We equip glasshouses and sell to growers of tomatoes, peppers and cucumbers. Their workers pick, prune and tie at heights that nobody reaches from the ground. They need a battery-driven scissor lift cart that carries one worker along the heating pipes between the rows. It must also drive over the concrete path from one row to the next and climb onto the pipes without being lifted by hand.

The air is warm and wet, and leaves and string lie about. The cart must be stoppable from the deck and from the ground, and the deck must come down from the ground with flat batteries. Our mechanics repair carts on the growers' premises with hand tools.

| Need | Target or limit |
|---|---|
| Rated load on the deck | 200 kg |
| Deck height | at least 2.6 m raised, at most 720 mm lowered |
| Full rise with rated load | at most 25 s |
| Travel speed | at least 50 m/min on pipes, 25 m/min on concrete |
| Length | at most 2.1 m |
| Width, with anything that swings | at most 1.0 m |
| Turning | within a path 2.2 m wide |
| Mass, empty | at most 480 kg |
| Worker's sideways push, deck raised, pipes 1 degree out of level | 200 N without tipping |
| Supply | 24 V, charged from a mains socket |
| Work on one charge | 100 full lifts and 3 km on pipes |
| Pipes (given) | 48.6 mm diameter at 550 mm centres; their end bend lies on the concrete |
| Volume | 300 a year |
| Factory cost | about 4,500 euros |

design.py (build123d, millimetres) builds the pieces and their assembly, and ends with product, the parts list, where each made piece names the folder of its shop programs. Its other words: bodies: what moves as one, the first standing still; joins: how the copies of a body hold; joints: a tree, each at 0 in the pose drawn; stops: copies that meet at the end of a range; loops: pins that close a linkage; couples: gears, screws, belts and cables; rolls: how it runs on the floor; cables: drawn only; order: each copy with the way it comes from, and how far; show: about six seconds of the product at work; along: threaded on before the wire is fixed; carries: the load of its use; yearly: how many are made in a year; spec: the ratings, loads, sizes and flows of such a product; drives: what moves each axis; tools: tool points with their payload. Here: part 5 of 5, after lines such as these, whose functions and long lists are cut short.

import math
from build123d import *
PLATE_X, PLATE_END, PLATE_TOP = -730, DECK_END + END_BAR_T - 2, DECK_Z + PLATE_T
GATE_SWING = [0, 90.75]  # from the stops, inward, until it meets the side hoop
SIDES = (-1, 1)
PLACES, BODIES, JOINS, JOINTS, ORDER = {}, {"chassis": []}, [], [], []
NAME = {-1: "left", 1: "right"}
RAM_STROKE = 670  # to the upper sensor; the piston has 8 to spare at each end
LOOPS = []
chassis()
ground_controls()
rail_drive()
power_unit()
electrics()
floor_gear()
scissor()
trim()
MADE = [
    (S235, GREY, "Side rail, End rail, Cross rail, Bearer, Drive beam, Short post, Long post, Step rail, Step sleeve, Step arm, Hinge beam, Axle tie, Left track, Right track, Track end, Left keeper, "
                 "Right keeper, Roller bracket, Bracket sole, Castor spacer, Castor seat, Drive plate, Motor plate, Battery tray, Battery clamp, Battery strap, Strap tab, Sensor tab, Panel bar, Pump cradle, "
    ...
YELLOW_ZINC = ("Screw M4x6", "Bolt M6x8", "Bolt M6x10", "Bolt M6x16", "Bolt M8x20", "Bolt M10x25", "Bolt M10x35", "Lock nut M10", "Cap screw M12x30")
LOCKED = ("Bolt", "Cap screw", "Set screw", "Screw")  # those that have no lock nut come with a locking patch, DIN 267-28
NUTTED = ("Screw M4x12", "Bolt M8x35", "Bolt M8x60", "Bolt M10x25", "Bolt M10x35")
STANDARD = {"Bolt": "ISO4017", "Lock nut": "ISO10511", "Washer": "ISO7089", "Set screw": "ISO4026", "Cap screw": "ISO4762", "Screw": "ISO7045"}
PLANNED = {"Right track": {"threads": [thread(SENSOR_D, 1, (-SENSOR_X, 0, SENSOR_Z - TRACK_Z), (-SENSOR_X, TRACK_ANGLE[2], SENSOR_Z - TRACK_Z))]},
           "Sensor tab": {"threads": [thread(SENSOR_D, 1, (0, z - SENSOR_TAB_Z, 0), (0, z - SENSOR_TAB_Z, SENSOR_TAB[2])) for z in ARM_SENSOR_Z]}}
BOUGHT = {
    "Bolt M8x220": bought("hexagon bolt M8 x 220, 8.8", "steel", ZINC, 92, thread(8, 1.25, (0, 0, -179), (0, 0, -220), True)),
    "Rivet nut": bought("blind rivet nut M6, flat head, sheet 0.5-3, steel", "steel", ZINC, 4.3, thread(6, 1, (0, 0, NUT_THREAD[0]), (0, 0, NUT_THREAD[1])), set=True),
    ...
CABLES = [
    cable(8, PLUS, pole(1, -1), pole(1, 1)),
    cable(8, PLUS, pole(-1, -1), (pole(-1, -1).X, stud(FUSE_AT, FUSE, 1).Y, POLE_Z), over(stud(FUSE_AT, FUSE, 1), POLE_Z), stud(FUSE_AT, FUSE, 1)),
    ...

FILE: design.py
product = {
    "name": "Greenhouse pipe-rail scissor lift cart",
    "yearly": 300,
    "pieces": {
        **{name: {"folder": name.lower().replace(" ", "_"), "material": material, "finish": finish, **PLANNED.get(name, {})} for material, finish, names in MADE for name in names.split(", ")},
        **{name: {"bought": f"{STANDARD[kind]} {size}" + " with locking patch" * (kind in LOCKED and name not in NUTTED), **({"finish": "brass"} if name in YELLOW_ZINC else {})}
           for name in PLACES for kind, _, size in [name.rpartition(" ")] if kind in STANDARD},
        **BOUGHT,
    },
    "bodies": BODIES,
    "joins": JOINS,
    "joints": JOINTS,
    "loops": LOOPS,
    "stops": [{"joint": "gate", "at": at, "between": ["Gate-1", other]} for at, other in zip(GATE_SWING, ("Gate stop-1", "Side hoop-2"))],
    "couples": [{"follows": "rail motor", "drive": "front axle", "between": ["Motor sprocket-1", "Axle sprocket-1"], "belt": "Chain-1"}],
    "drives": [
        {"joint": "lift", "by": ["Ram barrel-1", "Ram rod-1"], "rated": 22400, "peak": 22400, "speed": 37, "brake": True},  # the relief valve's 120 bar, less the seals; the check valve holds it
        {"joint": "front axle", "by": ["Rail gearmotor-1", "Rail motor shaft-1"], "rated": 18, "peak": 45, "speed": 1068, "brake": True},
        *[{"joint": f"{NAME[s]} wheel", "by": [f"Wheel gearmotor-{k}", f"Wheel motor shaft-{k}"], "rated": 30, "peak": 75, "speed": 300, "brake": True} for k, s in enumerate(SIDES, 1)],
    ],
    "tools": [{"on": "Tread plate-1", "at": [0, 0, PLATE_TOP], "payload_kg": 200}],
    "carries": [{"on": ["Tread plate-1"], "newtons": 2000}],
    "rolls": {"along": [-1, 0, 0], "driven_by": "left wheel",  # both centre wheels drive
              "wheels": [[f"{NAME[s]} wheel", f"Wheel tyre-{k}"] for k, s in enumerate(SIDES, 1)]
                        + [[f"{end} {NAME[s]} castor wheel", f"{tread}-{k}"] for end, tread in (("front", "Front castor wheel"), ("rear", "Rear castor tyre")) for k, s in enumerate(SIDES, 1)]},
    "cables": CABLES,
    "order": ORDER,
    "show": [
        {"move": {"gate": 85}, "seconds": 0.7},
        {"move": {"gate": 0, "pedal": 3}, "seconds": 0.7},
        {"move": {"left wheel": 300, "right wheel": 300, "front axle": 540}, "seconds": 1.5},
        {"move": {"lift": RAM_STROKE, "pedal": 0}, "seconds": 2.5},
        {"move": {"lift": 0}, "seconds": 1.8},
    ],
    "spec": {"grams": 380000, "volts": 24},
}
